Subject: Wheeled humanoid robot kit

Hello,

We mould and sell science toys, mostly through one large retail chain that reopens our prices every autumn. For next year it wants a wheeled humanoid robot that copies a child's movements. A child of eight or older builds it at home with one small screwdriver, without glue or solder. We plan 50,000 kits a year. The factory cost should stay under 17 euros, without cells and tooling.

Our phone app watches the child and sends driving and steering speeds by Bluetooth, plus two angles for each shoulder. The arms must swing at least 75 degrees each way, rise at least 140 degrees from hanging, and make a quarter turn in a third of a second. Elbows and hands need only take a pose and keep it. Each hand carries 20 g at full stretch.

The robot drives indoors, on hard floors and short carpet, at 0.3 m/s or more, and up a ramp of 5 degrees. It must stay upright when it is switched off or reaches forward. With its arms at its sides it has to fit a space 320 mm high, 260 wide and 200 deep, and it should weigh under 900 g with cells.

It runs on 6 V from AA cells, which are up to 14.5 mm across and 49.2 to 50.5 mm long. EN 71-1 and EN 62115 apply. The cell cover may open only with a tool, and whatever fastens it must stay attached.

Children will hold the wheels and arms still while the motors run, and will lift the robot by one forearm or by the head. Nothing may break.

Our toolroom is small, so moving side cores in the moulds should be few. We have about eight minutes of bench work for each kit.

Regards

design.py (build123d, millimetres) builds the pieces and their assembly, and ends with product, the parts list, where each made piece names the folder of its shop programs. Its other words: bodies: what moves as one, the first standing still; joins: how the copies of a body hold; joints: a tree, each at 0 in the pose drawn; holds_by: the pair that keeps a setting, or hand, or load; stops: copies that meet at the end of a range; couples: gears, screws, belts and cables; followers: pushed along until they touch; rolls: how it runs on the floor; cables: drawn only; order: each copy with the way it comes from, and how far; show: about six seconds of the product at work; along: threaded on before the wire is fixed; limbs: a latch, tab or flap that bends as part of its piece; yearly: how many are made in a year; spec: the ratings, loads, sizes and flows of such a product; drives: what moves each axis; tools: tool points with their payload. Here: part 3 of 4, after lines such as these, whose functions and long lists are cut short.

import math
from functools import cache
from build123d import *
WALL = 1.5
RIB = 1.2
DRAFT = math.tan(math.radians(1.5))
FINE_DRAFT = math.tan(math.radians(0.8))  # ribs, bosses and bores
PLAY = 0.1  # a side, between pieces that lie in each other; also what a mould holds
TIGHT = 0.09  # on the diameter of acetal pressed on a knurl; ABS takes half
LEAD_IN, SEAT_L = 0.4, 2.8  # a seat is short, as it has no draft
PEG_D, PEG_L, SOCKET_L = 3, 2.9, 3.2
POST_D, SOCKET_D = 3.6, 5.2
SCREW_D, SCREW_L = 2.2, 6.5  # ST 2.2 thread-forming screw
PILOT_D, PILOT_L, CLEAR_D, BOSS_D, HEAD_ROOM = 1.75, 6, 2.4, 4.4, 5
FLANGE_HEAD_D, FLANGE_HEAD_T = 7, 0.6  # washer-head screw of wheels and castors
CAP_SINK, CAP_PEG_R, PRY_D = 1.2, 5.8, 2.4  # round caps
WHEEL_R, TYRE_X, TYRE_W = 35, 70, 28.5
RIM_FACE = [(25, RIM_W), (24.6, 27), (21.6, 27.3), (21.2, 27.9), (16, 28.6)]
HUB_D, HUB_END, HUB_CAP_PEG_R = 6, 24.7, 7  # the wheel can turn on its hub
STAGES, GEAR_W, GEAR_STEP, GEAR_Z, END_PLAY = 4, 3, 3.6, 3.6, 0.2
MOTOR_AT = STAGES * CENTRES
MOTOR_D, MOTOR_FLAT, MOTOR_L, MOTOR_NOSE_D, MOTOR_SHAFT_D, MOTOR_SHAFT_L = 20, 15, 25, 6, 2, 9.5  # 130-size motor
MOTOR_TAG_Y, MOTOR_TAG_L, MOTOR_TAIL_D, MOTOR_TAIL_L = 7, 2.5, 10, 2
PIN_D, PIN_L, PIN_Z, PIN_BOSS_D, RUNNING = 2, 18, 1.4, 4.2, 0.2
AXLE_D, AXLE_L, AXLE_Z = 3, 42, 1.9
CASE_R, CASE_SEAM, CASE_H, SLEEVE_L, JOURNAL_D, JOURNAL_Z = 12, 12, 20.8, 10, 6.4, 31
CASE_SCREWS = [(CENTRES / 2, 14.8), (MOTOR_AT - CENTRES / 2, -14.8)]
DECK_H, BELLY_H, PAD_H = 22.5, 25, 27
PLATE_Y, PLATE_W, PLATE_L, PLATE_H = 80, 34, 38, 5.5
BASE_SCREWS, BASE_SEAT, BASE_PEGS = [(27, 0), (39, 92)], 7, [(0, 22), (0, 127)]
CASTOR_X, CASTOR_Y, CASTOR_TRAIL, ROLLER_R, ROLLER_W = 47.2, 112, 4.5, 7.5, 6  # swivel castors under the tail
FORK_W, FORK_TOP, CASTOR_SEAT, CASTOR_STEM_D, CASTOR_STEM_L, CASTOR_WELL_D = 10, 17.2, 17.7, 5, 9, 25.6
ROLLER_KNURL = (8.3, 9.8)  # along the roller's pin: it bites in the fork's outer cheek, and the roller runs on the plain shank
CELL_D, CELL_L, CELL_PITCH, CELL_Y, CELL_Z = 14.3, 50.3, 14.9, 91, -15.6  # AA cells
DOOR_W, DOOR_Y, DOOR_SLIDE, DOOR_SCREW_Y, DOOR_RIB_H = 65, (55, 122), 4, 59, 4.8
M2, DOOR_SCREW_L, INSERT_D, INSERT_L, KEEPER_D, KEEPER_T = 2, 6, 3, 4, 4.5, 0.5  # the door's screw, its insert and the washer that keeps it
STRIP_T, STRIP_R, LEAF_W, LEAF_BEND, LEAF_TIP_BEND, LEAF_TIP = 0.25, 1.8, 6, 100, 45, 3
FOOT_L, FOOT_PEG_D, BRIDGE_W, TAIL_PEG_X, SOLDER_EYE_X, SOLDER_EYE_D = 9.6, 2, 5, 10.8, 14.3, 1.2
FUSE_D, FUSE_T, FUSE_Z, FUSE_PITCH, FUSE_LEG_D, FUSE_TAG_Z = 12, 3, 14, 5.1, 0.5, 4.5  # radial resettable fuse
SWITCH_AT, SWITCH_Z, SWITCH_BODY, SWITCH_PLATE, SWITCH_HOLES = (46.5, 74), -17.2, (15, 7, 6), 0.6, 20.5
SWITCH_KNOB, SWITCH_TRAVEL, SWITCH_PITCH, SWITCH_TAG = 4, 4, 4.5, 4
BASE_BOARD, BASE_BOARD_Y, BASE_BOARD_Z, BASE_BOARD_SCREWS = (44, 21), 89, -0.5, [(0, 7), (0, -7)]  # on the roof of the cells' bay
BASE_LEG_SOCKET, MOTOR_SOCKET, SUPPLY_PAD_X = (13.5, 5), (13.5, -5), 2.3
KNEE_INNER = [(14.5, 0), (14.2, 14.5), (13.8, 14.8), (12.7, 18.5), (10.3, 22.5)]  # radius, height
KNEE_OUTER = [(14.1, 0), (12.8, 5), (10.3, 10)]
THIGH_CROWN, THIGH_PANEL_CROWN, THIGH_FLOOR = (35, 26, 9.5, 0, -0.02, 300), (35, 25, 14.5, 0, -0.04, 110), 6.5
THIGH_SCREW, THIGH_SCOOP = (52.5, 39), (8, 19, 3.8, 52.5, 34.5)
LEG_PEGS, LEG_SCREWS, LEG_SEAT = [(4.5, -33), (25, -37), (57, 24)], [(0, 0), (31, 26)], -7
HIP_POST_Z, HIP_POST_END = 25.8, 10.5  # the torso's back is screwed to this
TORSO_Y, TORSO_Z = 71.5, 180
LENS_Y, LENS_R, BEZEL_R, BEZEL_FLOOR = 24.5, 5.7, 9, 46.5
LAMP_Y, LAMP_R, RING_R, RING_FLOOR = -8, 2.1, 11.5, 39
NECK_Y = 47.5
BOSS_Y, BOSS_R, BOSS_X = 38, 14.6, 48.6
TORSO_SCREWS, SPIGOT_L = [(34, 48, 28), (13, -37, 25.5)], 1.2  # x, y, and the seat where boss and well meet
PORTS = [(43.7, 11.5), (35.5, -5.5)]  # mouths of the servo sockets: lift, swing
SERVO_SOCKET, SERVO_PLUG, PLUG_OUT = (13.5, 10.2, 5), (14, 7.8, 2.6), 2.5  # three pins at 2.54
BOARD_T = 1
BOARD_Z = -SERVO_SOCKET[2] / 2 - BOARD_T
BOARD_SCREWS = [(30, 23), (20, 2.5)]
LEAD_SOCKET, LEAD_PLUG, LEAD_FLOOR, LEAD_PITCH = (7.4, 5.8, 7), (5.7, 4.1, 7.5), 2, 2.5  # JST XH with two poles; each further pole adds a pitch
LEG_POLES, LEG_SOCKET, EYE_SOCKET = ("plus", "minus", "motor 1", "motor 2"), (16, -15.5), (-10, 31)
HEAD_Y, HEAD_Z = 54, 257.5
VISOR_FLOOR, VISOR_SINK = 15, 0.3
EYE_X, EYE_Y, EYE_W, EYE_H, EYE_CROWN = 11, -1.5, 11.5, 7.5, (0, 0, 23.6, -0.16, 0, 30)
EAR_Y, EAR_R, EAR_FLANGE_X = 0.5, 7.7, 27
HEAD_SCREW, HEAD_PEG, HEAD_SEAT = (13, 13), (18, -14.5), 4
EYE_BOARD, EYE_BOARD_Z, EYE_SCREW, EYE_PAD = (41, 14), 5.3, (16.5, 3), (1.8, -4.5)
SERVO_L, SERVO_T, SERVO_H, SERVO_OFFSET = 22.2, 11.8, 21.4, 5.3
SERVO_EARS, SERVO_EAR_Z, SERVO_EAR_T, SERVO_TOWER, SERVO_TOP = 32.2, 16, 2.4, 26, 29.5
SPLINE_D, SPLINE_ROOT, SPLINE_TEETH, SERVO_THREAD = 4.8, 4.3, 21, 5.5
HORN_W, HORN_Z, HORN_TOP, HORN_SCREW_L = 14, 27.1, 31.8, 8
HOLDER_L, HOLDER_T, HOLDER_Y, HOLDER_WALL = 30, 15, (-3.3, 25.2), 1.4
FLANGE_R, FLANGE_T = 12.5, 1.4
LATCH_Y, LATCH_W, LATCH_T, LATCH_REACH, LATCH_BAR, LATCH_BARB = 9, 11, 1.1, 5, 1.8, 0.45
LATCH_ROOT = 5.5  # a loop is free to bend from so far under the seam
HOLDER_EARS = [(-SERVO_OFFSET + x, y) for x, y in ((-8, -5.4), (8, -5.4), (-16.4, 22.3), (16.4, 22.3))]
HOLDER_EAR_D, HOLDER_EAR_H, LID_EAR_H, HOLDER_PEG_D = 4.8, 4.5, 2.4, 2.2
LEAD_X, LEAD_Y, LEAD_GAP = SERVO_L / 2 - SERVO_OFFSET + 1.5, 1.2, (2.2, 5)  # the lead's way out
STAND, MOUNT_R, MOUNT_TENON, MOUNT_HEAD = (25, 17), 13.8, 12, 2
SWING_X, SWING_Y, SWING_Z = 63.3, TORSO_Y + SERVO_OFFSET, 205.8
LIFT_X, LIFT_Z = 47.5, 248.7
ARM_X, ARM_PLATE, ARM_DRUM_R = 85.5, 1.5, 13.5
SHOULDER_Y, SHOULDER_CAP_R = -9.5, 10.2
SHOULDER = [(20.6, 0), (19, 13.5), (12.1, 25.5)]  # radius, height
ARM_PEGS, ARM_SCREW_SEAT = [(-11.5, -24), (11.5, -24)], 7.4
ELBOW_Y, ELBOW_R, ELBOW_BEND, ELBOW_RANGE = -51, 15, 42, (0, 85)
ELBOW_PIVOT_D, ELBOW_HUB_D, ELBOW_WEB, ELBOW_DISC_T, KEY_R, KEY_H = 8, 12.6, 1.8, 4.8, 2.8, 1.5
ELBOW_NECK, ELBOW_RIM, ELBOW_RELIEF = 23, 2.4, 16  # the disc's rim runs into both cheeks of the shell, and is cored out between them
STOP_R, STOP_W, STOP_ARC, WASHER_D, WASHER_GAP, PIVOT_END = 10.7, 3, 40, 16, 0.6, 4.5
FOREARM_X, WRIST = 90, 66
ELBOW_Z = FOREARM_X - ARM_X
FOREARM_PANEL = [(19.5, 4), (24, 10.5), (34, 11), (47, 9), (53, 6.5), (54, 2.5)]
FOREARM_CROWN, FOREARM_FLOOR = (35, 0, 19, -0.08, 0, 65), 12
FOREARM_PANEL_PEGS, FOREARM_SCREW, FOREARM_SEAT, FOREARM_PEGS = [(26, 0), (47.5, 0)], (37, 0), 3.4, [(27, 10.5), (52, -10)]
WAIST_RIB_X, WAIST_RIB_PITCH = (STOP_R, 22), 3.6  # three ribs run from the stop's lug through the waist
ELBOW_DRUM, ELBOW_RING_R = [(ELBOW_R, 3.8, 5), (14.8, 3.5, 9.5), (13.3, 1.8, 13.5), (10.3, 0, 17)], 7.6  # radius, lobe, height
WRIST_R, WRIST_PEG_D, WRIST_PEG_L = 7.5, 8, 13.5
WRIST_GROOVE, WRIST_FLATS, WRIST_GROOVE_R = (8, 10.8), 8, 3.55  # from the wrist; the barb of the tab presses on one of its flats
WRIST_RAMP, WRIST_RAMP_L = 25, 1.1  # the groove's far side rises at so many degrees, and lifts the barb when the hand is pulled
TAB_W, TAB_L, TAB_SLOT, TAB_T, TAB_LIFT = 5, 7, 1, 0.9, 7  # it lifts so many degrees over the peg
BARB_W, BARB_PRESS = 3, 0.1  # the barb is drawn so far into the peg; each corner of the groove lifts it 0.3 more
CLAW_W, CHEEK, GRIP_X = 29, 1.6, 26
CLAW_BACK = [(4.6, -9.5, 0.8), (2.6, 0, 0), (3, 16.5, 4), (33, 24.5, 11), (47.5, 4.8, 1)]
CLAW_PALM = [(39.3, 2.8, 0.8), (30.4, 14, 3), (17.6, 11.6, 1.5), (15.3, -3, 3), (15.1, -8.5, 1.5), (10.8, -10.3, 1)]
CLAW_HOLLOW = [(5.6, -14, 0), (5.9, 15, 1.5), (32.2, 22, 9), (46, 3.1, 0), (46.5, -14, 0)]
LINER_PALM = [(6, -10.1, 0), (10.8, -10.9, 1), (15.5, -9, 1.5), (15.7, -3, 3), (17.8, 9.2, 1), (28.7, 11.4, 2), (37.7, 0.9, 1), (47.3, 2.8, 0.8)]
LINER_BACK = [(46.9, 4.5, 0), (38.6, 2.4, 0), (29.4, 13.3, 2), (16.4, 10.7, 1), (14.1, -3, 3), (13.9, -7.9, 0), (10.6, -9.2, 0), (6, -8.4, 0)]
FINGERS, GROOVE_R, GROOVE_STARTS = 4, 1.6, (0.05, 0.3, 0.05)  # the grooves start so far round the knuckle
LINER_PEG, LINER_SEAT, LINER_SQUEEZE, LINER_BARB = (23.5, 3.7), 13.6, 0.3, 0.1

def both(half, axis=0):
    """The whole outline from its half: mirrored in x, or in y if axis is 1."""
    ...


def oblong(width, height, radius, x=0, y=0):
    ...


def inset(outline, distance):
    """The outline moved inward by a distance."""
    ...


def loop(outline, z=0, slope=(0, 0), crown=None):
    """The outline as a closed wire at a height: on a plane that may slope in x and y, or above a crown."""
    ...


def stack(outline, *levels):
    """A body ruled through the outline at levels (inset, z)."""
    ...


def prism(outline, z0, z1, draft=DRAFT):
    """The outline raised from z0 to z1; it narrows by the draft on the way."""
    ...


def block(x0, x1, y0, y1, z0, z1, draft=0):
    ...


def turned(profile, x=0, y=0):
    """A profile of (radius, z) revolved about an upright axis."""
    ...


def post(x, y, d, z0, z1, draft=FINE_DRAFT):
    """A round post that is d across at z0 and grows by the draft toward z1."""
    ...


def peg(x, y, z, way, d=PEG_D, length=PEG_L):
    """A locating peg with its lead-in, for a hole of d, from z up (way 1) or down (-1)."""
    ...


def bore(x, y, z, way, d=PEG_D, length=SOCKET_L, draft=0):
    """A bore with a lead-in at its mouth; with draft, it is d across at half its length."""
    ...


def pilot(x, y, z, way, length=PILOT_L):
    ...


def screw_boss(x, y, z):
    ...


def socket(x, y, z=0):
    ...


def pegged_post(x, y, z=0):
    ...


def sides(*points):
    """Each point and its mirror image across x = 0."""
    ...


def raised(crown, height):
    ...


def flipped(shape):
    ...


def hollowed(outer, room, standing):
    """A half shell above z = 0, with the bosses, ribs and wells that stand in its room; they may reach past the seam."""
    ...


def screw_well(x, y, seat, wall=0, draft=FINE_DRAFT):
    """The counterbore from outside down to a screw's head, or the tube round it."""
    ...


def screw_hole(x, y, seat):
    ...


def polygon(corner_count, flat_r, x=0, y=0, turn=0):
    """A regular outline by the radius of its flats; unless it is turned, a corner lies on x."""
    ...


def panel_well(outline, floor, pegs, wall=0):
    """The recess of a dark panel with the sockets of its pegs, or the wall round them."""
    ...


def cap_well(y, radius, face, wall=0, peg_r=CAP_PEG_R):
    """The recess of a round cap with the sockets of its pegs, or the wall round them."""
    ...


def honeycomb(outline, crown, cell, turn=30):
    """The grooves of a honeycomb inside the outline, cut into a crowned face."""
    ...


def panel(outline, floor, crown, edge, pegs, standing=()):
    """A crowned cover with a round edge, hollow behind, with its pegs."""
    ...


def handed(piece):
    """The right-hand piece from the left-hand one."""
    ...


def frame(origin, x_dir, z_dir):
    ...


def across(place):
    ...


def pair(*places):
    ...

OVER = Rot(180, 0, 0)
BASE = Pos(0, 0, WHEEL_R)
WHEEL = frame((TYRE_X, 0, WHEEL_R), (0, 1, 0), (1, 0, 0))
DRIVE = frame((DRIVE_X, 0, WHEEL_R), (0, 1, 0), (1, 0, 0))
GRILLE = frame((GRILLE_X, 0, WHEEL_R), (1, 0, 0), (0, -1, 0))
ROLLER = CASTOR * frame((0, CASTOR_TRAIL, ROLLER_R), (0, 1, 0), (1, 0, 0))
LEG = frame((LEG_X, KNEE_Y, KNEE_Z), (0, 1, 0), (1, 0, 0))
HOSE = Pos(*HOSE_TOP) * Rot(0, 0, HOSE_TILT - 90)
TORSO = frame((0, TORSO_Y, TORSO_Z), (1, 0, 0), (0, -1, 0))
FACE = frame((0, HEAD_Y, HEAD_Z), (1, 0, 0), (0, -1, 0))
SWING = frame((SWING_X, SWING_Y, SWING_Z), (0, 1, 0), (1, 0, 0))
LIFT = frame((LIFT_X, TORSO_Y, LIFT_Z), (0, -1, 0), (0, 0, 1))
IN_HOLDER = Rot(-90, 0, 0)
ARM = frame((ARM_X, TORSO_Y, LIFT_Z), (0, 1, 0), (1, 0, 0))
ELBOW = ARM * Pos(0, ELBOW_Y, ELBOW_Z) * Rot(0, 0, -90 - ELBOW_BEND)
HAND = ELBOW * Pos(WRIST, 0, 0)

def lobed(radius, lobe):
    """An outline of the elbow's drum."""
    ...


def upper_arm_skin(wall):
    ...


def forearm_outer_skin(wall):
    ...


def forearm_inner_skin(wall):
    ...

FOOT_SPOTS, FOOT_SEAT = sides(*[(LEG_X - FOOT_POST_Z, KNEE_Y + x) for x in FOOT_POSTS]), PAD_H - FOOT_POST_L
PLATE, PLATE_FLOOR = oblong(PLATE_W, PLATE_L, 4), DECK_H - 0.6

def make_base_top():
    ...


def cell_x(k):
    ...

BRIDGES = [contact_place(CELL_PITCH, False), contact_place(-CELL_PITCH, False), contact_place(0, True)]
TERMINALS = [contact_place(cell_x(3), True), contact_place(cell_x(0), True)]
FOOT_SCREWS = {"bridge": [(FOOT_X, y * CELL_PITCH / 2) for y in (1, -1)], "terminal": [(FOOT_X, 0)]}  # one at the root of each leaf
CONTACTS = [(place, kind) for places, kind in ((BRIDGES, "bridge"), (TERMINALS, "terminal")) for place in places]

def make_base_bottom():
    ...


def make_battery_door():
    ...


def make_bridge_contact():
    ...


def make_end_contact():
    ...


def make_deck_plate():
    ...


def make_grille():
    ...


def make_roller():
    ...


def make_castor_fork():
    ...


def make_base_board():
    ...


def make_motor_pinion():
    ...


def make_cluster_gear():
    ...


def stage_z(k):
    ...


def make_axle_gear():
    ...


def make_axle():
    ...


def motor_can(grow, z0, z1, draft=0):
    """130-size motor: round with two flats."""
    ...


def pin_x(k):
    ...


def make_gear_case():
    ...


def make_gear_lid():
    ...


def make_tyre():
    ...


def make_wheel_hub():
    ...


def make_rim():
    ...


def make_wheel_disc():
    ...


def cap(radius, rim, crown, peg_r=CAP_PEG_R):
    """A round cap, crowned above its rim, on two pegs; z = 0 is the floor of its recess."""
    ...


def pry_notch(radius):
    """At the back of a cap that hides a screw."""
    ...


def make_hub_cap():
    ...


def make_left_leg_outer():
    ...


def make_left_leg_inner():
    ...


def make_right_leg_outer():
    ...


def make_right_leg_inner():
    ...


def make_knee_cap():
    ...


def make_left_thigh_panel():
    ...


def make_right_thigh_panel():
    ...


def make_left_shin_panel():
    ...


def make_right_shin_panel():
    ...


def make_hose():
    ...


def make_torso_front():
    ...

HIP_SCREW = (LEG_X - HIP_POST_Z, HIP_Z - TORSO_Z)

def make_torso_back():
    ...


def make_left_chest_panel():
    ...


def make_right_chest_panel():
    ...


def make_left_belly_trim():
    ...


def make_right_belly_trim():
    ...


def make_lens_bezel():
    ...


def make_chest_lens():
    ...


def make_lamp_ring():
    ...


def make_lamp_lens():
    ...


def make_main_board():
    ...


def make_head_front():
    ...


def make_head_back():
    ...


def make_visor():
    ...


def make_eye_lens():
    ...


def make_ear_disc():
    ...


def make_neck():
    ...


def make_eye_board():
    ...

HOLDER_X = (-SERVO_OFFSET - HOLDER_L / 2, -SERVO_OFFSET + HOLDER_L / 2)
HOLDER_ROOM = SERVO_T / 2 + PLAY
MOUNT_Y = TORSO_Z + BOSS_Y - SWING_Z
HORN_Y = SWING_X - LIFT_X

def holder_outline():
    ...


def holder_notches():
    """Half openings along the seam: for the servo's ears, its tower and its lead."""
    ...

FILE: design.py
def holder_half(ear):
    """What lid and body share, above the seam: the box round the servo, the flange round its shaft, and four ears."""
    end = HOLDER_Y[1]
    with BuildPart() as part:
        add(prism(holder_outline(), 0, HOLDER_T / 2, FINE_DRAFT))
        add(Plane.XZ * post(0, 0, 2 * FLANGE_R, -end + 1, -end - 2, 0) & block(-15, 15, end - 0.2, end + FLANGE_T, 0, 15, FINE_DRAFT))
        add([post(x, y, HOLDER_EAR_D, 0, ear, -FINE_DRAFT) for x, y in HOLDER_EARS])
        add(prism(inset(holder_outline(), HOLDER_WALL), 0, HOLDER_ROOM, FINE_DRAFT), mode=Mode.SUBTRACT)
        add([block(x - RIB / 2, x + RIB / 2, HOLDER_Y[0] + 1, -PLAY, HOLDER_ROOM, 0, FINE_DRAFT) for x in (-13, 1)])  # the servo stands on these
        add(holder_notches(), mode=Mode.SUBTRACT)
    return part.part


def latch_block(x, way, out, y, z, draft=0):
    return block(x + way * out[0], x + way * out[1], LATCH_Y + y[0], LATCH_Y + y[1], *z, draft)


LATCHES = list(zip(HOLDER_X, (-1, 1)))
LATCH_WINDOW = LATCH_W / 2 - LATCH_BAR
LATCH_LEGS = ((-LATCH_W / 2, -LATCH_WINDOW), (LATCH_WINDOW, LATCH_W / 2))


@cache
def make_left_holder_lid():
    catch = LATCH_REACH - LATCH_BAR - 1.5 * PLAY
    with BuildPart() as part:
        add(holder_half(LID_EAR_H))
        add([peg(x, y, 0, -1, HOLDER_PEG_D) for x, y in HOLDER_EARS])
        for x, way in LATCHES:
            barb = [(x + way * u, z, 0) for u, z in ((-0.5, 0), (0, 0), (PLAY + LATCH_BARB, catch - 0.7), (PLAY + LATCH_BARB, catch), (-0.5, catch))]
            add(Plane.XZ * prism(barb, -LATCH_Y - LATCH_WINDOW + 0.3, -LATCH_Y + LATCH_WINDOW - 0.3, 0))
        with BuildSketch(Plane.XY.offset(HOLDER_T / 2)):  # relief: a hexagon in a broken hexagon
            with Locations((-SERVO_OFFSET, sum(HOLDER_Y) / 2 - 0.5)):
                RegularPolygon(11, 6, rotation=30)
                RegularPolygon(8.8, 6, rotation=30, mode=Mode.SUBTRACT)
                with GridLocations(1, 11, 1, 2):
                    Rectangle(24, 1.6, mode=Mode.SUBTRACT)
                RegularPolygon(6.8, 6, rotation=30)
                RegularPolygon(4.4, 6, rotation=30, mode=Mode.SUBTRACT)
        extrude(amount=0.4)
    return part.part


def latch_reliefs():
    """Notches in the wall behind the loops, which let them bend."""
    return [latch_block(x, way, (-2, PLAY), y, (0, -LATCH_ROOT), FINE_DRAFT) for x, way in LATCHES for y in LATCH_LEGS]


@cache
def holder_body():
    """The half under the seam, with the loops that catch the lid's barbs."""
    half = flipped(holder_half(HOLDER_EAR_H))
    with BuildPart() as part:
        add(half)
        add([latch_block(x, way, (-0.5, PLAY + LATCH_T), y, (0, -LATCH_ROOT - WALL), FINE_DRAFT) for x, way in LATCHES for y in LATCH_LEGS])
        add([*latch_reliefs(), *[bore(x, y, 0, -1, HOLDER_PEG_D, HOLDER_EAR_H - 1.1) for x, y in HOLDER_EARS]], mode=Mode.SUBTRACT)
        for x, way in LATCHES:
            add([latch_block(x, way, (PLAY, PLAY + LATCH_T), y, (0, LATCH_REACH), FINE_DRAFT) for y in LATCH_LEGS])
            add(latch_block(x, way, (PLAY + 0.07, PLAY + LATCH_T - 0.07), (-LATCH_W / 2 + 1, LATCH_W / 2 - 1), (LATCH_REACH - LATCH_BAR, LATCH_REACH)))
    return part.part


MOUNT_Z = BOSS_X + 2 * PLAY - SWING_X  # the face that lies on the torso's boss
MOUNT_CATCH = BOSS_X - WALL - 2 * PLAY - SWING_X


def mount_hollow(wall=0):
    return [prism(inset(oblong(*STAND, 1, -SERVO_OFFSET, MOUNT_Y), HOLDER_WALL - wall), -4, MOUNT_Z + FLANGE_T - wall),
            prism(oblong(*[MOUNT_TENON - 2 * (HOLDER_WALL - wall)] * 2, 1, -SERVO_OFFSET, MOUNT_Y), -4, MOUNT_CATCH - wall, FINE_DRAFT)]


@cache
def make_left_swing_holder():
    body, back = holder_body(), -HOLDER_T / 2
    with BuildPart() as part:
        add(body)
        add([prism(oblong(*STAND, 1, -SERVO_OFFSET, MOUNT_Y), back, MOUNT_Z + FLANGE_T, 0), post(-SERVO_OFFSET, MOUNT_Y, 2 * MOUNT_R, MOUNT_Z + FLANGE_T, MOUNT_Z, 0)])
        add([prism(oblong(HOLDER_L - 1.6, RIB, 0, -SERVO_OFFSET, MOUNT_Y + way * (STAND[1] - RIB) / 2), back, MOUNT_Z + FLANGE_T, 0) for way in (1, -1)])
        add([prism(oblong(MOUNT_TENON, MOUNT_TENON, 0, -SERVO_OFFSET, MOUNT_Y), MOUNT_Z, MOUNT_CATCH, 0),
             prism(oblong(MOUNT_TENON, MOUNT_TENON + 2 * MOUNT_HEAD, 0, -SERVO_OFFSET, MOUNT_Y), MOUNT_CATCH, MOUNT_CATCH - WALL, 0)])
        add(mount_hollow(), mode=Mode.SUBTRACT)
    return part.part


HORN_SEAT = SWING_Z + HORN_TOP - LIFT_Z  # in the lift holder
STAND_FOOT = SWING_Z + HORN_Z - LIFT_Z + PLAY


def screw_pocket(wall=0):
    return prism(oblong(*[HORN_W - 2.6 + 2 * wall] * 2, 1, -SERVO_OFFSET, HORN_Y), -4, HORN_SEAT + WALL - wall)


@cache
def make_left_lift_holder():
    body, back, half = holder_body(), -HOLDER_T / 2, HORN_W / 2 + PLAY
    stand_y = (HORN_Y - half - 2.5, HORN_Y + half + HOLDER_WALL)
    with BuildPart() as part:
        add(body)
        add(block(-SERVO_OFFSET - STAND[0] / 2 - 0.5, -SERVO_OFFSET + STAND[0] / 2 + 0.5, *stand_y, back, STAND_FOOT, FINE_DRAFT))
        add([block(HOLDER_X[0] + 0.4, HOLDER_X[1] - 0.4, y, y + HOLDER_WALL, back, STAND_FOOT, FINE_DRAFT) for y in (stand_y[0], stand_y[1] - HOLDER_WALL)])
        add(block(-SERVO_OFFSET - half, -SERVO_OFFSET + half, 0, HORN_Y + half, HORN_SEAT, STAND_FOOT, -FINE_DRAFT), mode=Mode.SUBTRACT)  # channel of the horn
        for way in (1, -1):  # a recess between the ribs, at front and back
            add(block(-SERVO_OFFSET + way * (half + HOLDER_WALL), -SERVO_OFFSET + way * HOLDER_L, stand_y[0] + HOLDER_WALL, stand_y[1] - HOLDER_WALL, STAND_FOOT, back, FINE_DRAFT), mode=Mode.SUBTRACT)
        add([screw_pocket(), screw_hole(-SERVO_OFFSET, HORN_Y, HORN_SEAT + WALL)], mode=Mode.SUBTRACT)
    return part.part


def make_right_holder_lid():
    return handed(make_left_holder_lid())


def make_right_swing_holder():
    return handed(make_left_swing_holder())


def make_right_lift_holder():
    return handed(make_left_lift_holder())


def spline(play=0):
    """Micro servo output spline, 4.8 with 21 teeth."""
    points = [Vector((SPLINE_ROOT if k % 2 else SPLINE_D) / 2 + play, 0).rotate(Axis.Z, 180 * k / SPLINE_TEETH) for k in range(2 * SPLINE_TEETH)]
    return Face(Wire.make_polygon(points))


def make_servo_horn():
    with BuildPart() as part:
        add(prism(oblong(HORN_W, HORN_W, 1.2), HORN_Z, HORN_TOP, FINE_DRAFT))
        add(prism(oblong(HORN_W - 2 * RIB, HORN_W - 2 * RIB, 0.5), HORN_Z, HORN_TOP - WALL), mode=Mode.SUBTRACT)
        add(post(0, 0, SPLINE_D + 2.6, SERVO_TOWER + 0.4, HORN_TOP - WALL))
        extrude(Pos(0, 0, SERVO_TOP) * spline(0.03), SERVO_TOP - SERVO_TOWER, dir=(0, 0, -1), mode=Mode.SUBTRACT)
        add(post(0, 0, CLEAR_D, SERVO_TOP, HORN_TOP, 0), mode=Mode.SUBTRACT)
    return part.part


# ---- Arms
def upper_arm_wells(wall=0):
    return [*cap_well(SHOULDER_Y, SHOULDER_CAP_R, SHOULDER[-1][1], wall), screw_well(0, SHOULDER_Y, ARM_SCREW_SEAT, wall)]


def stop_arc(first, last, width):
    """A curved slot or lug on the circle of the elbow's stop."""
    with BuildSketch() as arc:
        SlotArc(Edge.make_three_point_arc(*[Vector(STOP_R, 0).rotate(Axis.Z, angle) for angle in (first, (first + last) / 2, last)]), width)
    return arc.sketch


@cache
def make_left_upper_arm():
    over = STOP_ARC / 2 - math.degrees(1.9 * PLAY / STOP_R)
    slot = stop_arc(-90 - ELBOW_RANGE[0] + over, -90 - ELBOW_RANGE[1] - over, STOP_W + 4 * PLAY)  # the forearm's lug runs in this
    with BuildPart() as disc:
        add(post(0, 0, 2 * ELBOW_R, 0, ELBOW_DISC_T, -FINE_DRAFT))
        add(post(0, 0, 2 * ELBOW_R + 2.2, 0, ELBOW_DISC_T, -FINE_DRAFT) & block(-ELBOW_NECK / 2, ELBOW_NECK / 2, 9, 20, 0, ELBOW_DISC_T, FINE_DRAFT))
        add([post(0, 0, 2 * (ELBOW_R - ELBOW_RIM), ELBOW_WEB, ELBOW_DISC_T, DRAFT), bore(0, 0, 0, 1, ELBOW_PIVOT_D + RUNNING + PLAY, ELBOW_WEB)], mode=Mode.SUBTRACT)
        add(post(0, 0, 2 * ELBOW_R - WALL, ELBOW_WEB, ELBOW_DISC_T, DRAFT) & block(-ELBOW_RELIEF / 2, ELBOW_RELIEF / 2, 0, 20, ELBOW_WEB, ELBOW_DISC_T, -DRAFT), mode=Mode.SUBTRACT)
        extrude(slot, ELBOW_WEB, dir=(0, 0, 1), mode=Mode.SUBTRACT)
    with BuildPart() as part:
        add(hollowed(upper_arm_skin(0), upper_arm_skin(WALL), [*upper_arm_wells(WALL), *[socket(x, y, 2) for x, y in ARM_PEGS]]), clean=False)
        add([*upper_arm_wells(), screw_hole(0, SHOULDER_Y, ARM_SCREW_SEAT)], clean=False, mode=Mode.SUBTRACT)
        add(Pos(0, ELBOW_Y, ELBOW_Z) * disc.part, clean=False)
    return part.part


def make_right_upper_arm():
    return handed(make_left_upper_arm())


ARM_HORN_SEAT = LIFT_X + HORN_TOP - ARM_X


def make_arm_plate():
    mouth, seat = LIFT_X + HORN_Z - ARM_X, ARM_HORN_SEAT
    with BuildPart() as part:
        extrude(upper_arm_skin(0).faces().sort_by(Axis.Z)[0], ARM_PLATE, dir=(0, 0, -1))
        add(post(0, 0, 2 * ARM_DRUM_R, mouth, -ARM_PLATE, DRAFT) - post(0, 0, 2 * (ARM_DRUM_R - 1.4), mouth, -ARM_PLATE, -FINE_DRAFT))
        add(prism(oblong(*[HORN_W + 2 * RIB + 2 * PLAY] * 2, 2.4), mouth + 1, -ARM_PLATE, -FINE_DRAFT))
        add([prism(oblong(*[HORN_W + 2 * PLAY] * 2, 1.2), seat, mouth, -FINE_DRAFT), prism(oblong(HORN_W - 1, HORN_W - 1, 1), 0, seat + WALL), screw_hole(0, 0, seat + WALL)], mode=Mode.SUBTRACT)
        add(post(0, SHOULDER_Y, BOSS_D, ARM_SCREW_SEAT - WALL, 0))
        add(pilot(0, SHOULDER_Y, ARM_SCREW_SEAT - WALL, -1, ARM_SCREW_SEAT - WALL), mode=Mode.SUBTRACT)
        add([shape for x, y in ARM_PEGS for shape in (post(x, y, POST_D, 2, 0), peg(x, y, 2, 1))])
    return part.part


def make_shoulder_cap():
    with BuildPart() as part:
        add(cap(SHOULDER_CAP_R, 1.7, 0.5))
        add(pry_notch(SHOULDER_CAP_R), mode=Mode.SUBTRACT)
    return part.part


def pivot_keys(play, top):
    """Two ribs in the drum's hub, or their notches in the end of the pivot: the drum turns with the forearm, so its screw can't work loose."""
    return [block(way * (KEY_R - play), way * (ELBOW_PIVOT_D / 2 + 1), -RIB / 2 - play, RIB / 2 + play, PIVOT_END - KEY_H - play, top, -FINE_DRAFT / 2) for way in (1, -1)]


WASHER_SEAT = ELBOW_WEB + WASHER_GAP


def drum(wall):
    profile = inset(both([(r, z, 0) for r, _, z in ELBOW_DRUM]), wall)
    heights = [ELBOW_DRUM[0][2], *[z for _, z, _ in profile[1:]]]
    return Solid.make_loft([loop(lobed(r, lobe), z) for (r, _, _), (_, lobe, _), z in zip(profile, ELBOW_DRUM, heights)], ruled=True)


@cache
def make_left_elbow_drum():
    top, foot = ELBOW_DRUM[-1][2], PIVOT_END + 2 * PLAY
    hub = post(0, 0, ELBOW_HUB_D, WASHER_SEAT, top - 1) - post(0, 0, ELBOW_PIVOT_D + 3 * PLAY, WASHER_SEAT, top, -FINE_DRAFT)
    ties = [block(way * 2, way * 4.5, -RIB / 2 - PLAY, RIB / 2 + PLAY, foot, top - 1, -FINE_DRAFT / 2) for way in (1, -1)]
    with BuildPart() as part:
        add(drum(0) - drum(WALL), clean=False)
        add([hub, post(0, 0, BOSS_D, PIVOT_END, top - 1), *pivot_keys(0, foot), *ties], clean=False)
        add(pilot(0, 0, PIVOT_END, 1, top - WALL - PIVOT_END), clean=False, mode=Mode.SUBTRACT)
        add(turned([(ELBOW_RING_R - 0.5, top), (ELBOW_RING_R - 0.2, top - 0.4), (ELBOW_RING_R + 0.2, top - 0.4), (ELBOW_RING_R + 0.5, top)]), clean=False, mode=Mode.SUBTRACT)
    return part.part


def make_right_elbow_drum():
    return handed(make_left_elbow_drum())


def forearm_outer_wells(wall=0):
    return [*panel_well(both(FOREARM_PANEL, 1), FOREARM_FLOOR, FOREARM_PANEL_PEGS, wall), screw_well(*FOREARM_SCREW, FOREARM_SEAT, wall)]


def wrist_bore():
    return Plane.YZ * post(0, 0, WRIST_PEG_D + RUNNING, WRIST - WRIST_PEG_L - 0.5, WRIST + 1, 0)


TAIL_X = WRIST - WRIST_PEG_L + 1  # where the tail of the claw's peg bears
TAB_X = WRIST - WRIST_GROOVE[1] + PLAY  # the free end of the tab


def tail_rib():
    return prism(oblong(RIB, 11, 0, TAIL_X), 0, 20, -FINE_DRAFT)


def wrist_barb():
    """Under the end of the tab. The peg's tail lifts it over 35 degrees on the way in, and the ramp of the peg's groove at a firm pull."""
    tip, root = WRIST_GROOVE_R - BARB_PRESS, WRIST_R - TAB_T + 0.3
    side = [(TAB_X, root), (TAB_X, tip + 0.7), (TAB_X + 0.25, tip), (TAB_X + 1.3, tip), (TAB_X + 2.4, tip + 0.8), (TAB_X + 2.5, root)]
    return across_hand([(x, z, 0) for x, z in side], BARB_W)


def make_forearm_outer():
    standing = [*forearm_outer_wells(WALL), tail_rib(), *[socket(x, y) for x, y in FOREARM_PEGS]]
    with BuildPart() as part:
        add(hollowed(forearm_outer_skin(0), forearm_outer_skin(WALL), standing), clean=False)
        add([*forearm_outer_wells(), screw_hole(*FOREARM_SCREW, FOREARM_SEAT), wrist_bore()], clean=False, mode=Mode.SUBTRACT)
    return part.part


def pivot_well(wall=0):
    """Seen from the inner side: the counterbore of the elbow's screw."""
    return post(0, 0, HEAD_ROOM + 2 * wall, 2 - PIVOT_END - wall, 9)


def waist_ribs():
    """They carry the forearm's side load into its disc, and stay clear of the upper arm's."""
    return [block(*WAIST_RIB_X, y - RIB / 2, y + RIB / 2, 2 * PLAY, 9, -FINE_DRAFT) for y in (-WAIST_RIB_PITCH, 0, WAIST_RIB_PITCH)]


def make_forearm_inner():
    standing = [post(0, 0, ELBOW_PIVOT_D - PLAY, -PIVOT_END, 9), post(0, 0, WASHER_D - 1, 0, 9) - post(0, 0, WASHER_D - 3.6, 0, 9, -FINE_DRAFT),
                extrude(Pos(0, 0, -ELBOW_WEB) * stop_arc(-STOP_ARC / 2, STOP_ARC / 2, STOP_W), 11, dir=(0, 0, 1), taper=-0.6), tail_rib(), *waist_ribs(),
                screw_boss(*FOREARM_SCREW, WALL - FOREARM_SEAT), *[pegged_post(x, y) for x, y in FOREARM_PEGS]]
    with BuildPart() as inside:
        add(hollowed(forearm_inner_skin(0), forearm_inner_skin(WALL), standing), clean=False)
        add([flipped(notch) for notch in pivot_keys(PLAY, PIVOT_END)], clean=False, mode=Mode.SUBTRACT)
        mouth = turned([(0, 5), (HEAD_ROOM / 2, 5), (HEAD_ROOM / 2 + 0.9, 7), (0, 7)])
        add([pivot_well(), mouth, post(0, 0, CLEAR_D, -PIVOT_END, 0, 0), wrist_bore()], clean=False, mode=Mode.SUBTRACT)
        add(Plane.YZ * post(0, 0, 2 * (WRIST_R - TAB_T), TAB_X - 0.5, TAB_X + TAB_L, 0) & block(0, WRIST, -TAB_W / 2 - 0.5, TAB_W / 2 + 0.5, 0, 9), clean=False, mode=Mode.SUBTRACT)  # thins the tab
        with BuildSketch(Plane.XY.offset(4.2)):  # frees the tab that catches the claw's peg
            with Locations((TAB_X + (TAB_L - TAB_SLOT) / 2, 0)):
                Rectangle(TAB_L + TAB_SLOT, TAB_W + 2 * TAB_SLOT)
            with Locations((TAB_X + TAB_L / 2, 0)):
                Rectangle(TAB_L, TAB_W, mode=Mode.SUBTRACT)
        extrude(amount=5, clean=False, mode=Mode.SUBTRACT)
        add(wrist_barb(), clean=False)
    with BuildPart() as part:
        add(flipped(inside.part), clean=False)
    return part.part


def make_forearm_panel():
    outline, crown = both(FOREARM_PANEL, 1), raised(FOREARM_CROWN, 1.5)
    with BuildPart() as part:
        add(panel(outline, FOREARM_FLOOR, crown, 1.5, FOREARM_PANEL_PEGS), clean=False)
        add(honeycomb(inset(outline, 2.2), crown, 7.5, 0), clean=False, mode=Mode.SUBTRACT)
    return part.part


def across_hand(profile, width):
    """A profile (x, z) drawn out across the hand."""
    return Plane.XZ * prism(profile, -width / 2, width / 2, 0)


def finger_grooves():
    _, _, heel, knuckle, tip = (Vector(x, 0, z) for x, z, _ in inset(CLAW_BACK + CLAW_PALM, -0.4)[:len(CLAW_BACK)])
    out, down, radius = (knuckle - heel).normalized(), (tip - knuckle).normalized(), CLAW_BACK[3][2] + 0.4
    leg = radius * math.tan(math.radians(out.get_angle(down)) / 2)
    bend, grooves = Edge.make_tangent_arc(knuckle - out * leg, out, knuckle + down * leg), []
    for k, share in enumerate(GROOVE_STARTS):
        path = Wire([bend.trim(share, 1), Edge.make_line(knuckle + down * leg, tip + down * 5)])
        section = Plane(bend @ share, x_dir=(0, 1, 0), z_dir=bend % share)
        groove = Solid.sweep(Face(Wire.make_circle(GROOVE_R, section)), path) + Solid.make_sphere(GROOVE_R, section, angle2=0)
        grooves.append(Pos(0, (k + 1) * CLAW_W / FINGERS - CLAW_W / 2) * groove)
    return grooves


def wrist_core(length=WRIST_PEG_L):
    return Plane.YZ * post(0, 0, WRIST_PEG_D - 3.8, 4.4, -length)


def make_claw():
    half, r, (near, far) = CLAW_W / 2, WRIST_PEG_D / 2, WRIST_GROOVE
    hollow = across_hand(CLAW_HOLLOW, CLAW_W) & block(-5, 55, CHEEK - half, half - CHEEK, -14, 30, FINE_DRAFT)
    with BuildPart() as part:
        add(Plane.XZ * stack(CLAW_BACK + CLAW_PALM, (0.5, -half), (0, 0.9 - half), (0, half - 0.9), (0.5, half)))
        add(block(-5, 55, -half, half, -14, 30, FINE_DRAFT), mode=Mode.INTERSECT)
        add(hollow.cut(*[socket(x, y, LINER_SEAT) for x, y in both([LINER_PEG], 1)]), mode=Mode.SUBTRACT)
        add(finger_grooves(), mode=Mode.SUBTRACT)
        with BuildSketch():  # the hollow wrist peg, which plugs into the forearm up to its collar
            Polygon((4, 0), (4, WRIST_R - 1.2), (2 * PLAY, WRIST_R - 1.3), (PLAY, r), (0.8 - WRIST_PEG_L, r), (-WRIST_PEG_L, r - 0.6), (-WRIST_PEG_L, 0), align=None)
        revolve(axis=Axis.X)
        crest, rise = -far - WRIST_RAMP_L, WRIST_RAMP_L * math.tan(math.radians(WRIST_RAMP))
        flats = stack(polygon(WRIST_FLATS, WRIST_GROOVE_R, turn=180 / WRIST_FLATS), (-rise, crest), (0, -far), (0, -near))
        add(Plane.YZ * (post(0, 0, 2 * WRIST_R, crest, -near, 0) - flats), mode=Mode.SUBTRACT)  # groove for the tab's barb, with its ramp
        add(wrist_core(), mode=Mode.SUBTRACT)
    return part.part

def make_claw_liner():
    half, profile = CLAW_W / 2 - CHEEK - 3 * PLAY, LINER_PALM + LINER_BACK
    with BuildPart() as part:
        add(across_hand(profile, CLAW_W) & block(-5, 55, -half, half, -14, 30, FINE_DRAFT))
        add(across_hand([*LINER_PALM[-2:], *LINER_BACK[:2]], CLAW_W - 1))  # pad under the fingertips
        r = (PEG_D + LINER_SQUEEZE) / 2
        barbs = [(r + out, LINER_SEAT + z + up) for z in (0.6, 1.8) for out, up in ((0, 0), (LINER_BARB, 0.1), (LINER_BARB, 0.3))]
        for x, y in both([LINER_PEG], 1):  # tight pegs with two barb rings each
            add([post(x, y, POST_D, LINER_SEAT, LINER_SEAT - 2.4), turned([(0, LINER_SEAT), (r, LINER_SEAT), *barbs, (PEG_D / 2 - LEAD_IN, LINER_SEAT + PEG_L), (0, LINER_SEAT + PEG_L)], x, y)])
        with BuildSketch():  # notches between the fingertips
            with Locations((LINER_PALM[-1][0], 0)):
                with GridLocations(1, CLAW_W / FINGERS, 1, FINGERS - 1):
                    Circle(GROOVE_R)
        extrude(amount=LINER_SEAT, mode=Mode.SUBTRACT)
    return part.part


# ---- Bought parts
def pan_head(d, length, head_d, head_h, point):
    with BuildPart() as part:
        with BuildSketch(Plane.XZ):
            Polygon((0, -length), (point[0], -length), (d / 2, point[1] - length), (d / 2, 0), (head_d / 2, 0), (head_d / 2, head_h / 2), (head_d / 3, head_h), (0, head_h), align=None)
        revolve(axis=Axis.Z)
        with BuildSketch(Plane.XY.offset(head_h)):
            Rectangle(d, 0.5)
            Rectangle(0.5, d)
        extrude(amount=-1, mode=Mode.SUBTRACT)
    return part.part


def make_screw():
    return pan_head(SCREW_D, SCREW_L, 4.2, 1.8, (0.2, 1.8))


def make_flange_screw():
    screw = make_screw()
    with BuildPart() as part:
        add(screw)
        Cylinder(FLANGE_HEAD_D / 2, FLANGE_HEAD_T, align=(Align.CENTER, Align.CENTER, Align.MIN))
    return part.part


def make_horn_screw():
    return pan_head(M2, HORN_SCREW_L, 4, 1.6, (0.75, 0.25))


def make_door_screw():
    return pan_head(M2, DOOR_SCREW_L, 4, 1.6, (0.75, 0.25))


def sleeve(outside, length):
    with BuildPart() as part:
        with BuildSketch():
            Circle(outside / 2)
            Circle(M2 / 2, mode=Mode.SUBTRACT)
        extrude(amount=-length)
    return part.part


def make_insert():
    return sleeve(INSERT_D, INSERT_L)


def make_keeper():
    return sleeve(KEEPER_D, KEEPER_T)


def make_roller_pin():
    shank = dowel(FORK_W)
    with BuildPart() as part:
        add([shank, post(0, 0, PIN_D + TIGHT, *ROLLER_KNURL, 0)])
    return part.part


def make_fuse():
    with BuildPart() as part:
        with BuildSketch(Plane.XZ):
            with Locations((0, FUSE_Z)):
                Circle(FUSE_D / 2)
        extrude(amount=FUSE_T / 2, both=True)
        fillet(part.edges().filter_by(GeomType.CIRCLE), 1)
        add(post(FUSE_PITCH / 2, 0, FUSE_LEG_D, FUSE_TAG_Z, FUSE_Z, 0))
        with BuildLine(Plane.XZ) as leg:  # bent over to lie on the contact
            FilletPolyline((-FUSE_PITCH / 2, FUSE_Z), (-FUSE_PITCH / 2, FUSE_LEG_D / 2), (LEAF_W / 2, FUSE_LEG_D / 2), radius=FUSE_LEG_D)
        with BuildSketch(Plane.XY.offset(FUSE_Z)):
            with Locations((-FUSE_PITCH / 2, 0)):
                Circle(FUSE_LEG_D / 2)
        sweep(path=leg.line)
    return part.part


def dowel(length):
    with BuildPart() as part:
        Cylinder(PIN_D / 2, length, align=(Align.CENTER, Align.CENTER, Align.MIN))
        chamfer(part.edges().filter_by(GeomType.CIRCLE), 0.2)
    return part.part


def make_pin():
    return dowel(PIN_L)


def make_wave_washer():
    with BuildPart() as part:
        with BuildSketch():
            Circle(WASHER_D / 2)
            Circle(ELBOW_PIVOT_D / 2 + 0.2, mode=Mode.SUBTRACT)
        extrude(amount=WASHER_GAP)  # drawn flat at its fitted height
    return part.part


def make_cell():
    r = CELL_D / 2
    with BuildPart() as part:
        add(turned([(0, 0), (r - 0.4, 0), (r, 0.5), (r, CELL_L - 1.7), (r - 0.4, CELL_L - 1.2), (2.55, CELL_L - 1.2), (2.55, CELL_L), (0, CELL_L)]))
    return part.part


def make_motor():
    with BuildPart() as part:
        add([motor_can(0, 0, -MOTOR_L), post(0, 0, MOTOR_NOSE_D, 0, 1.6, 0), post(0, 0, MOTOR_TAIL_D, -MOTOR_L, -MOTOR_L - MOTOR_TAIL_L, 0)])
        add([block(-1, 1, y - 0.2, y + 0.2, -MOTOR_L, -MOTOR_L - MOTOR_TAG_L) for y in (-MOTOR_TAG_Y, MOTOR_TAG_Y)])  # solder tags
        add(post(0, 0, MOTOR_SHAFT_D + PLAY / 2, 2, -MOTOR_L, 0), mode=Mode.SUBTRACT)
    return part.part


def make_motor_shaft():
    with BuildPart() as part:
        add(post(0, 0, MOTOR_SHAFT_D, MOTOR_SHAFT_L, PLAY - MOTOR_L, 0))
    return part.part


def make_servo():
    with BuildPart() as part:
        with BuildSketch():
            with Locations((-SERVO_OFFSET, 0)):
                RectangleRounded(SERVO_L, SERVO_T, 0.8)
        extrude(amount=SERVO_H)
        with BuildSketch(Plane.XY.offset(SERVO_EAR_Z)):
            with Locations((-SERVO_OFFSET, 0)):
                RectangleRounded(SERVO_EARS, SERVO_T, 0.8)
                with GridLocations(28, 1, 2, 1):
                    Circle(1, mode=Mode.SUBTRACT)
        extrude(amount=SERVO_EAR_T)
        with BuildSketch(Plane.XY.offset(SERVO_H)):
            Circle(SERVO_T / 2 - 0.15)
            with Locations((-SERVO_T / 2, 0)):
                Circle(2.5)
        extrude(amount=SERVO_TOWER - SERVO_H)
        add(block(SERVO_L / 2 - SERVO_OFFSET, LEAD_X, -2.2, 2.2, LEAD_Y - 0.9, LEAD_Y + 0.9))  # the lead leaves here
        add(post(0, 0, SPLINE_D + PLAY, SERVO_TOWER, SERVO_H, 0), mode=Mode.SUBTRACT)
    return part.part


def make_servo_output():
    with BuildPart() as part:
        add(post(0, 0, SPLINE_D, SERVO_H + PLAY, SERVO_TOWER + 0.2, 0))
        extrude(Pos(0, 0, SERVO_TOP) * spline(), SERVO_TOP - SERVO_TOWER, dir=(0, 0, -1))
        add(post(0, 0, M2, SERVO_TOP, SERVO_TOP - SERVO_THREAD, 0), mode=Mode.SUBTRACT)
    return part.part


def make_switch():
    length, width, height = SWITCH_BODY
    with BuildPart() as part:
        with BuildSketch():
            RectangleRounded(SWITCH_HOLES + 5, width, 1.5)
            with GridLocations(SWITCH_HOLES, 1, 2, 1):
                Circle(CLEAR_D / 2, mode=Mode.SUBTRACT)
        extrude(amount=SWITCH_PLATE)
        add([block(-length / 2, length / 2, -width / 2, width / 2, 0, -height), *[block(x - 0.2, x + 0.2, -1, 1, 0, SWITCH_TAG) for x in (-SWITCH_PITCH, 0, SWITCH_PITCH)]])
        reach = (SWITCH_KNOB + SWITCH_TRAVEL) / 2
        add(block(-reach, reach, -SWITCH_KNOB / 2 - PLAY / 2, SWITCH_KNOB / 2 + PLAY / 2, -height, -1), mode=Mode.SUBTRACT)
    return part.part


def make_switch_knob():
    with BuildPart() as part:
        add(block(-SWITCH_KNOB / 2, SWITCH_KNOB / 2, -SWITCH_KNOB / 2, SWITCH_KNOB / 2, -1, -SWITCH_BODY[2] - 4.5))
    return part.part


def make_servo_socket():
    (length, width, height), plug_l, (plug_w, plug_h) = SERVO_SOCKET, SERVO_PLUG[0], (size - PLAY / 2 for size in SERVO_PLUG[1:])
    with BuildPart() as part:
        add(block(-length, 0, -width / 2, width / 2, -height / 2, height / 2))
        add([block(PLUG_OUT - plug_l, 0, -plug_w / 2, plug_w / 2, -plug_h / 2, plug_h / 2), block(PLUG_OUT - plug_l, 0, -0.6, 0.6, 0, plug_h / 2 + 0.5)], mode=Mode.SUBTRACT)
    return part.part


def make_servo_plug():
    length, width, height = SERVO_PLUG
    with BuildPart() as part:
        add([block(PLUG_OUT - length, PLUG_OUT, -width / 2, width / 2, -height / 2, height / 2), block(PLUG_OUT - length, 0, -0.5, 0.5, 0, height / 2 + 0.4)])
    return part.part


def xh_socket(poles):
    (length, width, height), (plug_l, plug_w), more = LEAD_SOCKET, (size - PLAY / 2 for size in LEAD_PLUG[:2]), (poles - 2) * LEAD_PITCH
    with BuildPart() as part:
        add(block(-(length + more) / 2, (length + more) / 2, -width / 2, width / 2, 0, height))
        add([block(-(plug_l + more) / 2, (plug_l + more) / 2, -plug_w / 2, plug_w / 2, LEAD_FLOOR, height), block(-0.6, 0.6, 0, width, LEAD_FLOOR + 0.5, height)], mode=Mode.SUBTRACT)
    return part.part


def xh_plug(poles):
    half, (_, width, height) = (LEAD_PLUG[0] + (poles - 2) * LEAD_PITCH) / 2, LEAD_PLUG
    with BuildPart() as part:
        add([block(-half, half, -width / 2, width / 2, LEAD_FLOOR, LEAD_FLOOR + height), block(-0.5, 0.5, 0, width / 2 + 0.6, LEAD_FLOOR + 0.7, LEAD_FLOOR + height)])
    return part.part


def make_lead_socket():
    return xh_socket(2)


def make_lead_plug():
    return xh_plug(2)


def make_leg_socket():
    return xh_socket(len(LEG_POLES))


def make_leg_plug():
    return xh_plug(len(LEG_POLES))


# ---- Places of the copies; of a pair, the left one comes first
def mirrored_on(place, *points):
    return [place * Pos(x, y, z) for u, v, z in points for x, y in sides((u, v))]


def facing(*points):
    """A socket (x, y, turn) on the left of a board, and its twin on the right, which is turned end for end, pins and all."""
    return [(side * x, y, 90 - side * 90) for x, y in points for side in (1, -1)]


def on_board(place, spots, z=BOARD_T):
    return [place * Pos(x, y, z) * Rot(0, 0, turn) for x, y, turn in spots]


CASTORS = [Pos(x, y) for x, y in sides((CASTOR_X, CASTOR_Y))]
DRIVES, ROLLERS, WHEELS, LEGS, ARMS, ELBOWS, HANDS = (pair(place) for place in (DRIVE, ROLLER, WHEEL, LEG, ARM, ELBOW, HAND))
SERVOS = pair(SWING * IN_HOLDER, LIFT * IN_HOLDER)
SWITCH = BASE * Pos(*SWITCH_AT, SWITCH_Z)
DOOR_SCREW = BASE * Pos(0, DOOR_SCREW_Y, -BELLY_H) * OVER
FUSE = Pos((BASE * TERMINALS[0] * Pos(SOLDER_EYE_X, 0)).position)
MAIN_BOARD = TORSO * Pos(0, 0, BOARD_Z)
LOWER_BOARD = BASE * Pos(0, BASE_BOARD_Y, BASE_BOARD_Z)
PORT_PLACES = on_board(TORSO, facing(*PORTS[::-1]), 0)
LEAD_PLACES = [*on_board(LOWER_BOARD, facing(MOTOR_SOCKET)), *on_board(MAIN_BOARD, [(*EYE_SOCKET, 0)])]
LEG_PLACES = [*on_board(LOWER_BOARD, facing(BASE_LEG_SOCKET)), *on_board(MAIN_BOARD, facing(LEG_SOCKET))]
FLANGE_SCREWS = [*[place * Pos(0, 0, HUB_END) for place in WHEELS], *[place * Pos(0, 0, CASTOR_SEAT + CASTOR_STEM_L) for place in CASTORS]]
CELLS = [frame((cell_x(k), CELL_Y + way * CELL_L / 2, WHEEL_R + CELL_Z), (1, 0, 0), (0, -way, 0)) for k, way in enumerate((1, -1, 1, -1))]
SCREWS = {
    "gear case": [drive * Pos(x, y, CASE_SEAM + WALL) for drive in DRIVES for x, y in CASE_SCREWS],
    "contact": [BASE * place * Pos(x, y, STRIP_T) for place, kind in CONTACTS for x, y in FOOT_SCREWS[kind]],
    "base board": [LOWER_BOARD * Pos(x, y, BOARD_T) for x, y in BASE_BOARD_SCREWS],
    "switch": [SWITCH * Pos(way * SWITCH_HOLES / 2, 0, SWITCH_PLATE) for way in (1, -1)],
    "base": [place * OVER for place in mirrored_on(BASE, *[(x, y, BASE_SEAT - WALL) for x, y in BASE_SCREWS])],
    "leg": pair(*[LEG * Pos(x, y, LEG_SEAT + WALL) for x, y in LEG_SCREWS]),
    "thigh panel": pair(LEG * Pos(*THIGH_SCREW, THIGH_FLOOR + WALL)),
    "foot": [BASE * Pos(x, y, FOOT_SEAT - WALL) * OVER for x, y in FOOT_SPOTS],
    "hip": [place * OVER for place in mirrored_on(TORSO, (*HIP_SCREW, -HIP_POST_END - WALL))],
    "main board": mirrored_on(MAIN_BOARD, *[(x, y, BOARD_T) for x, y in BOARD_SCREWS]),
    "torso": [place * OVER for place in mirrored_on(TORSO, *[(x, y, seat - WALL) for x, y, seat in TORSO_SCREWS])],
    "eye board": [place * OVER for place in mirrored_on(FACE, (*EYE_SCREW, EYE_BOARD_Z))],
    "head": [place * OVER for place in mirrored_on(FACE, (*HEAD_SCREW, HEAD_SEAT - WALL))],
    "upper arm": pair(ARM * Pos(0, SHOULDER_Y, ARM_SCREW_SEAT)),
    "elbow": pair(ELBOW * Pos(0, 0, PIVOT_END - 2) * OVER),
    "forearm": pair(ELBOW * Pos(*FOREARM_SCREW, FOREARM_SEAT)),
}

if __name__ == "__main__":
    screw, horn_screw, pin, wave_washer, cell = make_screw(), make_horn_screw(), make_pin(), make_wave_washer(), make_cell()
    motor, motor_shaft, servo, servo_output = make_motor(), make_motor_shaft(), make_servo(), make_servo_output()
    servo_socket, servo_plug, lead_socket, lead_plug = make_servo_socket(), make_servo_plug(), make_lead_socket(), make_lead_plug()
    bridge_contact, end_contact, grille, roller = make_bridge_contact(), make_end_contact(), make_grille(), make_roller()
    gear_case, gear_lid, motor_pinion, cluster_gear, axle_gear, axle = make_gear_case(), make_gear_lid(), make_motor_pinion(), make_cluster_gear(), make_axle_gear(), make_axle()
    tyre, rim, wheel_disc, hub_cap = make_tyre(), make_rim(), make_wheel_disc(), make_hub_cap()
    knee_cap, hose, eye_lens, ear_disc, servo_horn = make_knee_cap(), make_hose(), make_eye_lens(), make_ear_disc(), make_servo_horn()
    arm_plate, shoulder_cap, claw, claw_liner = make_arm_plate(), make_shoulder_cap(), make_claw(), make_claw_liner()
    forearm_outer, forearm_inner, forearm_panel = make_forearm_outer(), make_forearm_inner(), make_forearm_panel()
    wheel_hub, castor_fork, roller_pin, flange_screw = make_wheel_hub(), make_castor_fork(), make_roller_pin(), make_flange_screw()
    leg_socket, leg_plug = make_leg_socket(), make_leg_plug()
    left_lid, right_lid = make_left_holder_lid(), make_right_holder_lid()
    assembly = Compound(children=[
        BASE * make_base_bottom(),  # Base bottom-1
        BASE * make_base_top(),  # Base top-1
        BASE * Pos(0, CELL_Y, -BELLY_H) * make_battery_door(),  # Battery door-1
        DOOR_SCREW * make_door_screw(),  # Door screw-1
        DOOR_SCREW * Pos(0, 0, -WALL) * make_keeper(),  # Retaining washer-1
        DOOR_SCREW * Pos(0, 0, -WALL - KEEPER_T) * make_insert(),  # Insert-1
        BASE * Pos(0, PLATE_Y, PLATE_FLOOR) * make_deck_plate(),  # Deck plate-1
        *[place * grille for place in pair(GRILLE)],  # Grille
        *[BASE * place * bridge_contact for place in BRIDGES],  # Bridge contact
        *[BASE * place * end_contact for place in TERMINALS],  # End contact
        FUSE * make_fuse(),  # Fuse-1
        *[place * cell for place in CELLS],  # Cell
        SWITCH * make_switch(),  # Power switch-1
        SWITCH * Pos(SWITCH_TRAVEL / 2, 0) * make_switch_knob(),  # Switch knob-1
        LOWER_BOARD * make_base_board(),  # Base board-1
        *[place * castor_fork for place in CASTORS],  # Castor fork
        *[place * roller for place in ROLLERS],  # Roller
        *[place * Pos(0, 0, -FORK_W / 2) * roller_pin for place in ROLLERS],  # Roller pin
        *[place * gear_case for place in DRIVES],  # Gear case
        *[place * gear_lid for place in DRIVES],  # Gear lid
        *[place * Pos(MOTOR_AT, 0) * motor for place in DRIVES],  # Wheel motor
        *[place * Pos(MOTOR_AT, 0) * motor_shaft for place in DRIVES],  # Motor shaft
        *[place * Pos(MOTOR_AT, 0, GEAR_Z) * motor_pinion for place in DRIVES],  # Motor pinion
        *[place * Pos(pin_x(k), 0, stage_z(k)) * cluster_gear for k in range(STAGES - 1) for place in DRIVES],  # Cluster gear
        *[place * Pos(pin_x(k), 0, PIN_Z) * pin for k in range(STAGES - 1) for place in DRIVES],  # Pin
        *[place * Pos(0, 0, stage_z(STAGES - 1)) * axle_gear for place in DRIVES],  # Axle gear
        *[place * Pos(0, 0, AXLE_Z) * axle for place in DRIVES],  # Axle
        *[place * wheel_hub for place in WHEELS],  # Wheel hub
        *[place * rim for place in WHEELS],  # Rim
        *[place * tyre for place in WHEELS],  # Tyre
        *[place * wheel_disc for place in WHEELS],  # Wheel disc
        *[place * Pos(0, 0, RIM_FACE[-1][1] - CAP_SINK) * hub_cap for place in WHEELS],  # Hub cap
        LEGS[0] * make_left_leg_outer(),  # Left leg outer-1
        LEGS[1] * make_right_leg_outer(),  # Right leg outer-1
        LEGS[0] * make_left_leg_inner(),  # Left leg inner-1
        LEGS[1] * make_right_leg_inner(),  # Right leg inner-1
        LEGS[0] * make_left_thigh_panel(),  # Left thigh panel-1
        LEGS[1] * make_right_thigh_panel(),  # Right thigh panel-1
        LEGS[0] * make_left_shin_panel(),  # Left shin panel-1
        LEGS[1] * make_right_shin_panel(),  # Right shin panel-1
        *[place * knee_cap for place in pair(LEG * Pos(0, 0, KNEE_OUTER[-1][1] - CAP_SINK), LEG * OVER * Pos(0, 0, KNEE_INNER[-1][1] - CAP_SINK))],  # Knee cap
        *[place * hose for place in pair(LEG * HOSE)],  # Hose
        TORSO * make_torso_front(),  # Torso front-1
        TORSO * make_torso_back(),  # Torso back-1
        TORSO * make_left_chest_panel(),  # Left chest panel-1
        across(TORSO) * make_right_chest_panel(),  # Right chest panel-1
        TORSO * make_left_belly_trim(),  # Left belly trim-1
        across(TORSO) * make_right_belly_trim(),  # Right belly trim-1
        TORSO * Pos(0, LENS_Y, BEZEL_FLOOR) * make_lens_bezel(),  # Lens bezel-1
        TORSO * Pos(0, LENS_Y, BEZEL_FLOOR) * make_chest_lens(),  # Chest lens-1
        TORSO * Pos(0, LAMP_Y, RING_FLOOR) * make_lamp_ring(),  # Lamp ring-1
        TORSO * Pos(0, LAMP_Y, RING_FLOOR) * make_lamp_lens(),  # Lamp lens-1
        MAIN_BOARD * make_main_board(),  # Main board-1
        *[place * servo_socket for place in PORT_PLACES],  # Servo socket
        *[place * servo_plug for place in PORT_PLACES],  # Servo plug
        *[place * lead_socket for place in LEAD_PLACES],  # Lead socket
        *[place * lead_plug for place in LEAD_PLACES],  # Lead plug
        *[place * leg_socket for place in LEG_PLACES],  # Leg socket
        *[place * leg_plug for place in LEG_PLACES],  # Leg plug
        Pos(0, HEAD_Y, TORSO_Z + NECK_Y) * make_neck(),  # Neck-1
        FACE * make_head_front(),  # Head front-1
        FACE * make_head_back(),  # Head back-1
        FACE * make_visor(),  # Visor-1
        *[place * eye_lens for place in pair(FACE * Pos(EYE_X, EYE_Y, VISOR_FLOOR))],  # Eye lens
        *[place * ear_disc for place in pair(FACE * Pos(EAR_FLANGE_X, EAR_Y) * Rot(0, 90, 0))],  # Ear disc
        FACE * Pos(0, 0, EYE_BOARD_Z) * make_eye_board(),  # Eye board-1
        SWING * make_left_swing_holder(),  # Left swing holder-1
        across(SWING) * make_right_swing_holder(),  # Right swing holder-1
        LIFT * make_left_lift_holder(),  # Left lift holder-1
        across(LIFT) * make_right_lift_holder(),  # Right lift holder-1
        *[place * left_lid for place in (SWING, LIFT)],  # Left holder lid
        *[across(place) * right_lid for place in (SWING, LIFT)],  # Right holder lid
        *[place * servo for place in SERVOS],  # Servo
        *[place * servo_output for place in SERVOS],  # Servo output
        *[place * servo_horn for place in SERVOS],  # Servo horn
        *[place * Pos(0, 0, HORN_TOP + WALL) * horn_screw for place in SERVOS],  # Horn screw
        *[place * arm_plate for place in (ARMS[0], ARMS[1] * Rot(0, 0, 180))],  # Arm plate
        ARMS[0] * make_left_upper_arm(),  # Left upper arm-1
        ARMS[1] * make_right_upper_arm(),  # Right upper arm-1
        *[place * shoulder_cap for place in pair(ARM * Pos(0, SHOULDER_Y, SHOULDER[-1][1] - CAP_SINK))],  # Shoulder cap
        *[place * Pos(0, 0, ELBOW_WEB) * wave_washer for place in ELBOWS],  # Wave washer
        ELBOWS[0] * make_left_elbow_drum(),  # Left elbow drum-1
        ELBOWS[1] * make_right_elbow_drum(),  # Right elbow drum-1
        *[place * forearm_inner for place in ELBOWS],  # Forearm inner
        *[place * forearm_outer for place in ELBOWS],  # Forearm outer
        *[place * forearm_panel for place in ELBOWS],  # Forearm panel
        *[place * claw for place in HANDS],  # Claw
        *[place * claw_liner for place in HANDS],  # Claw liner
        *[place * flange_screw for place in FLANGE_SCREWS],  # Flange screw
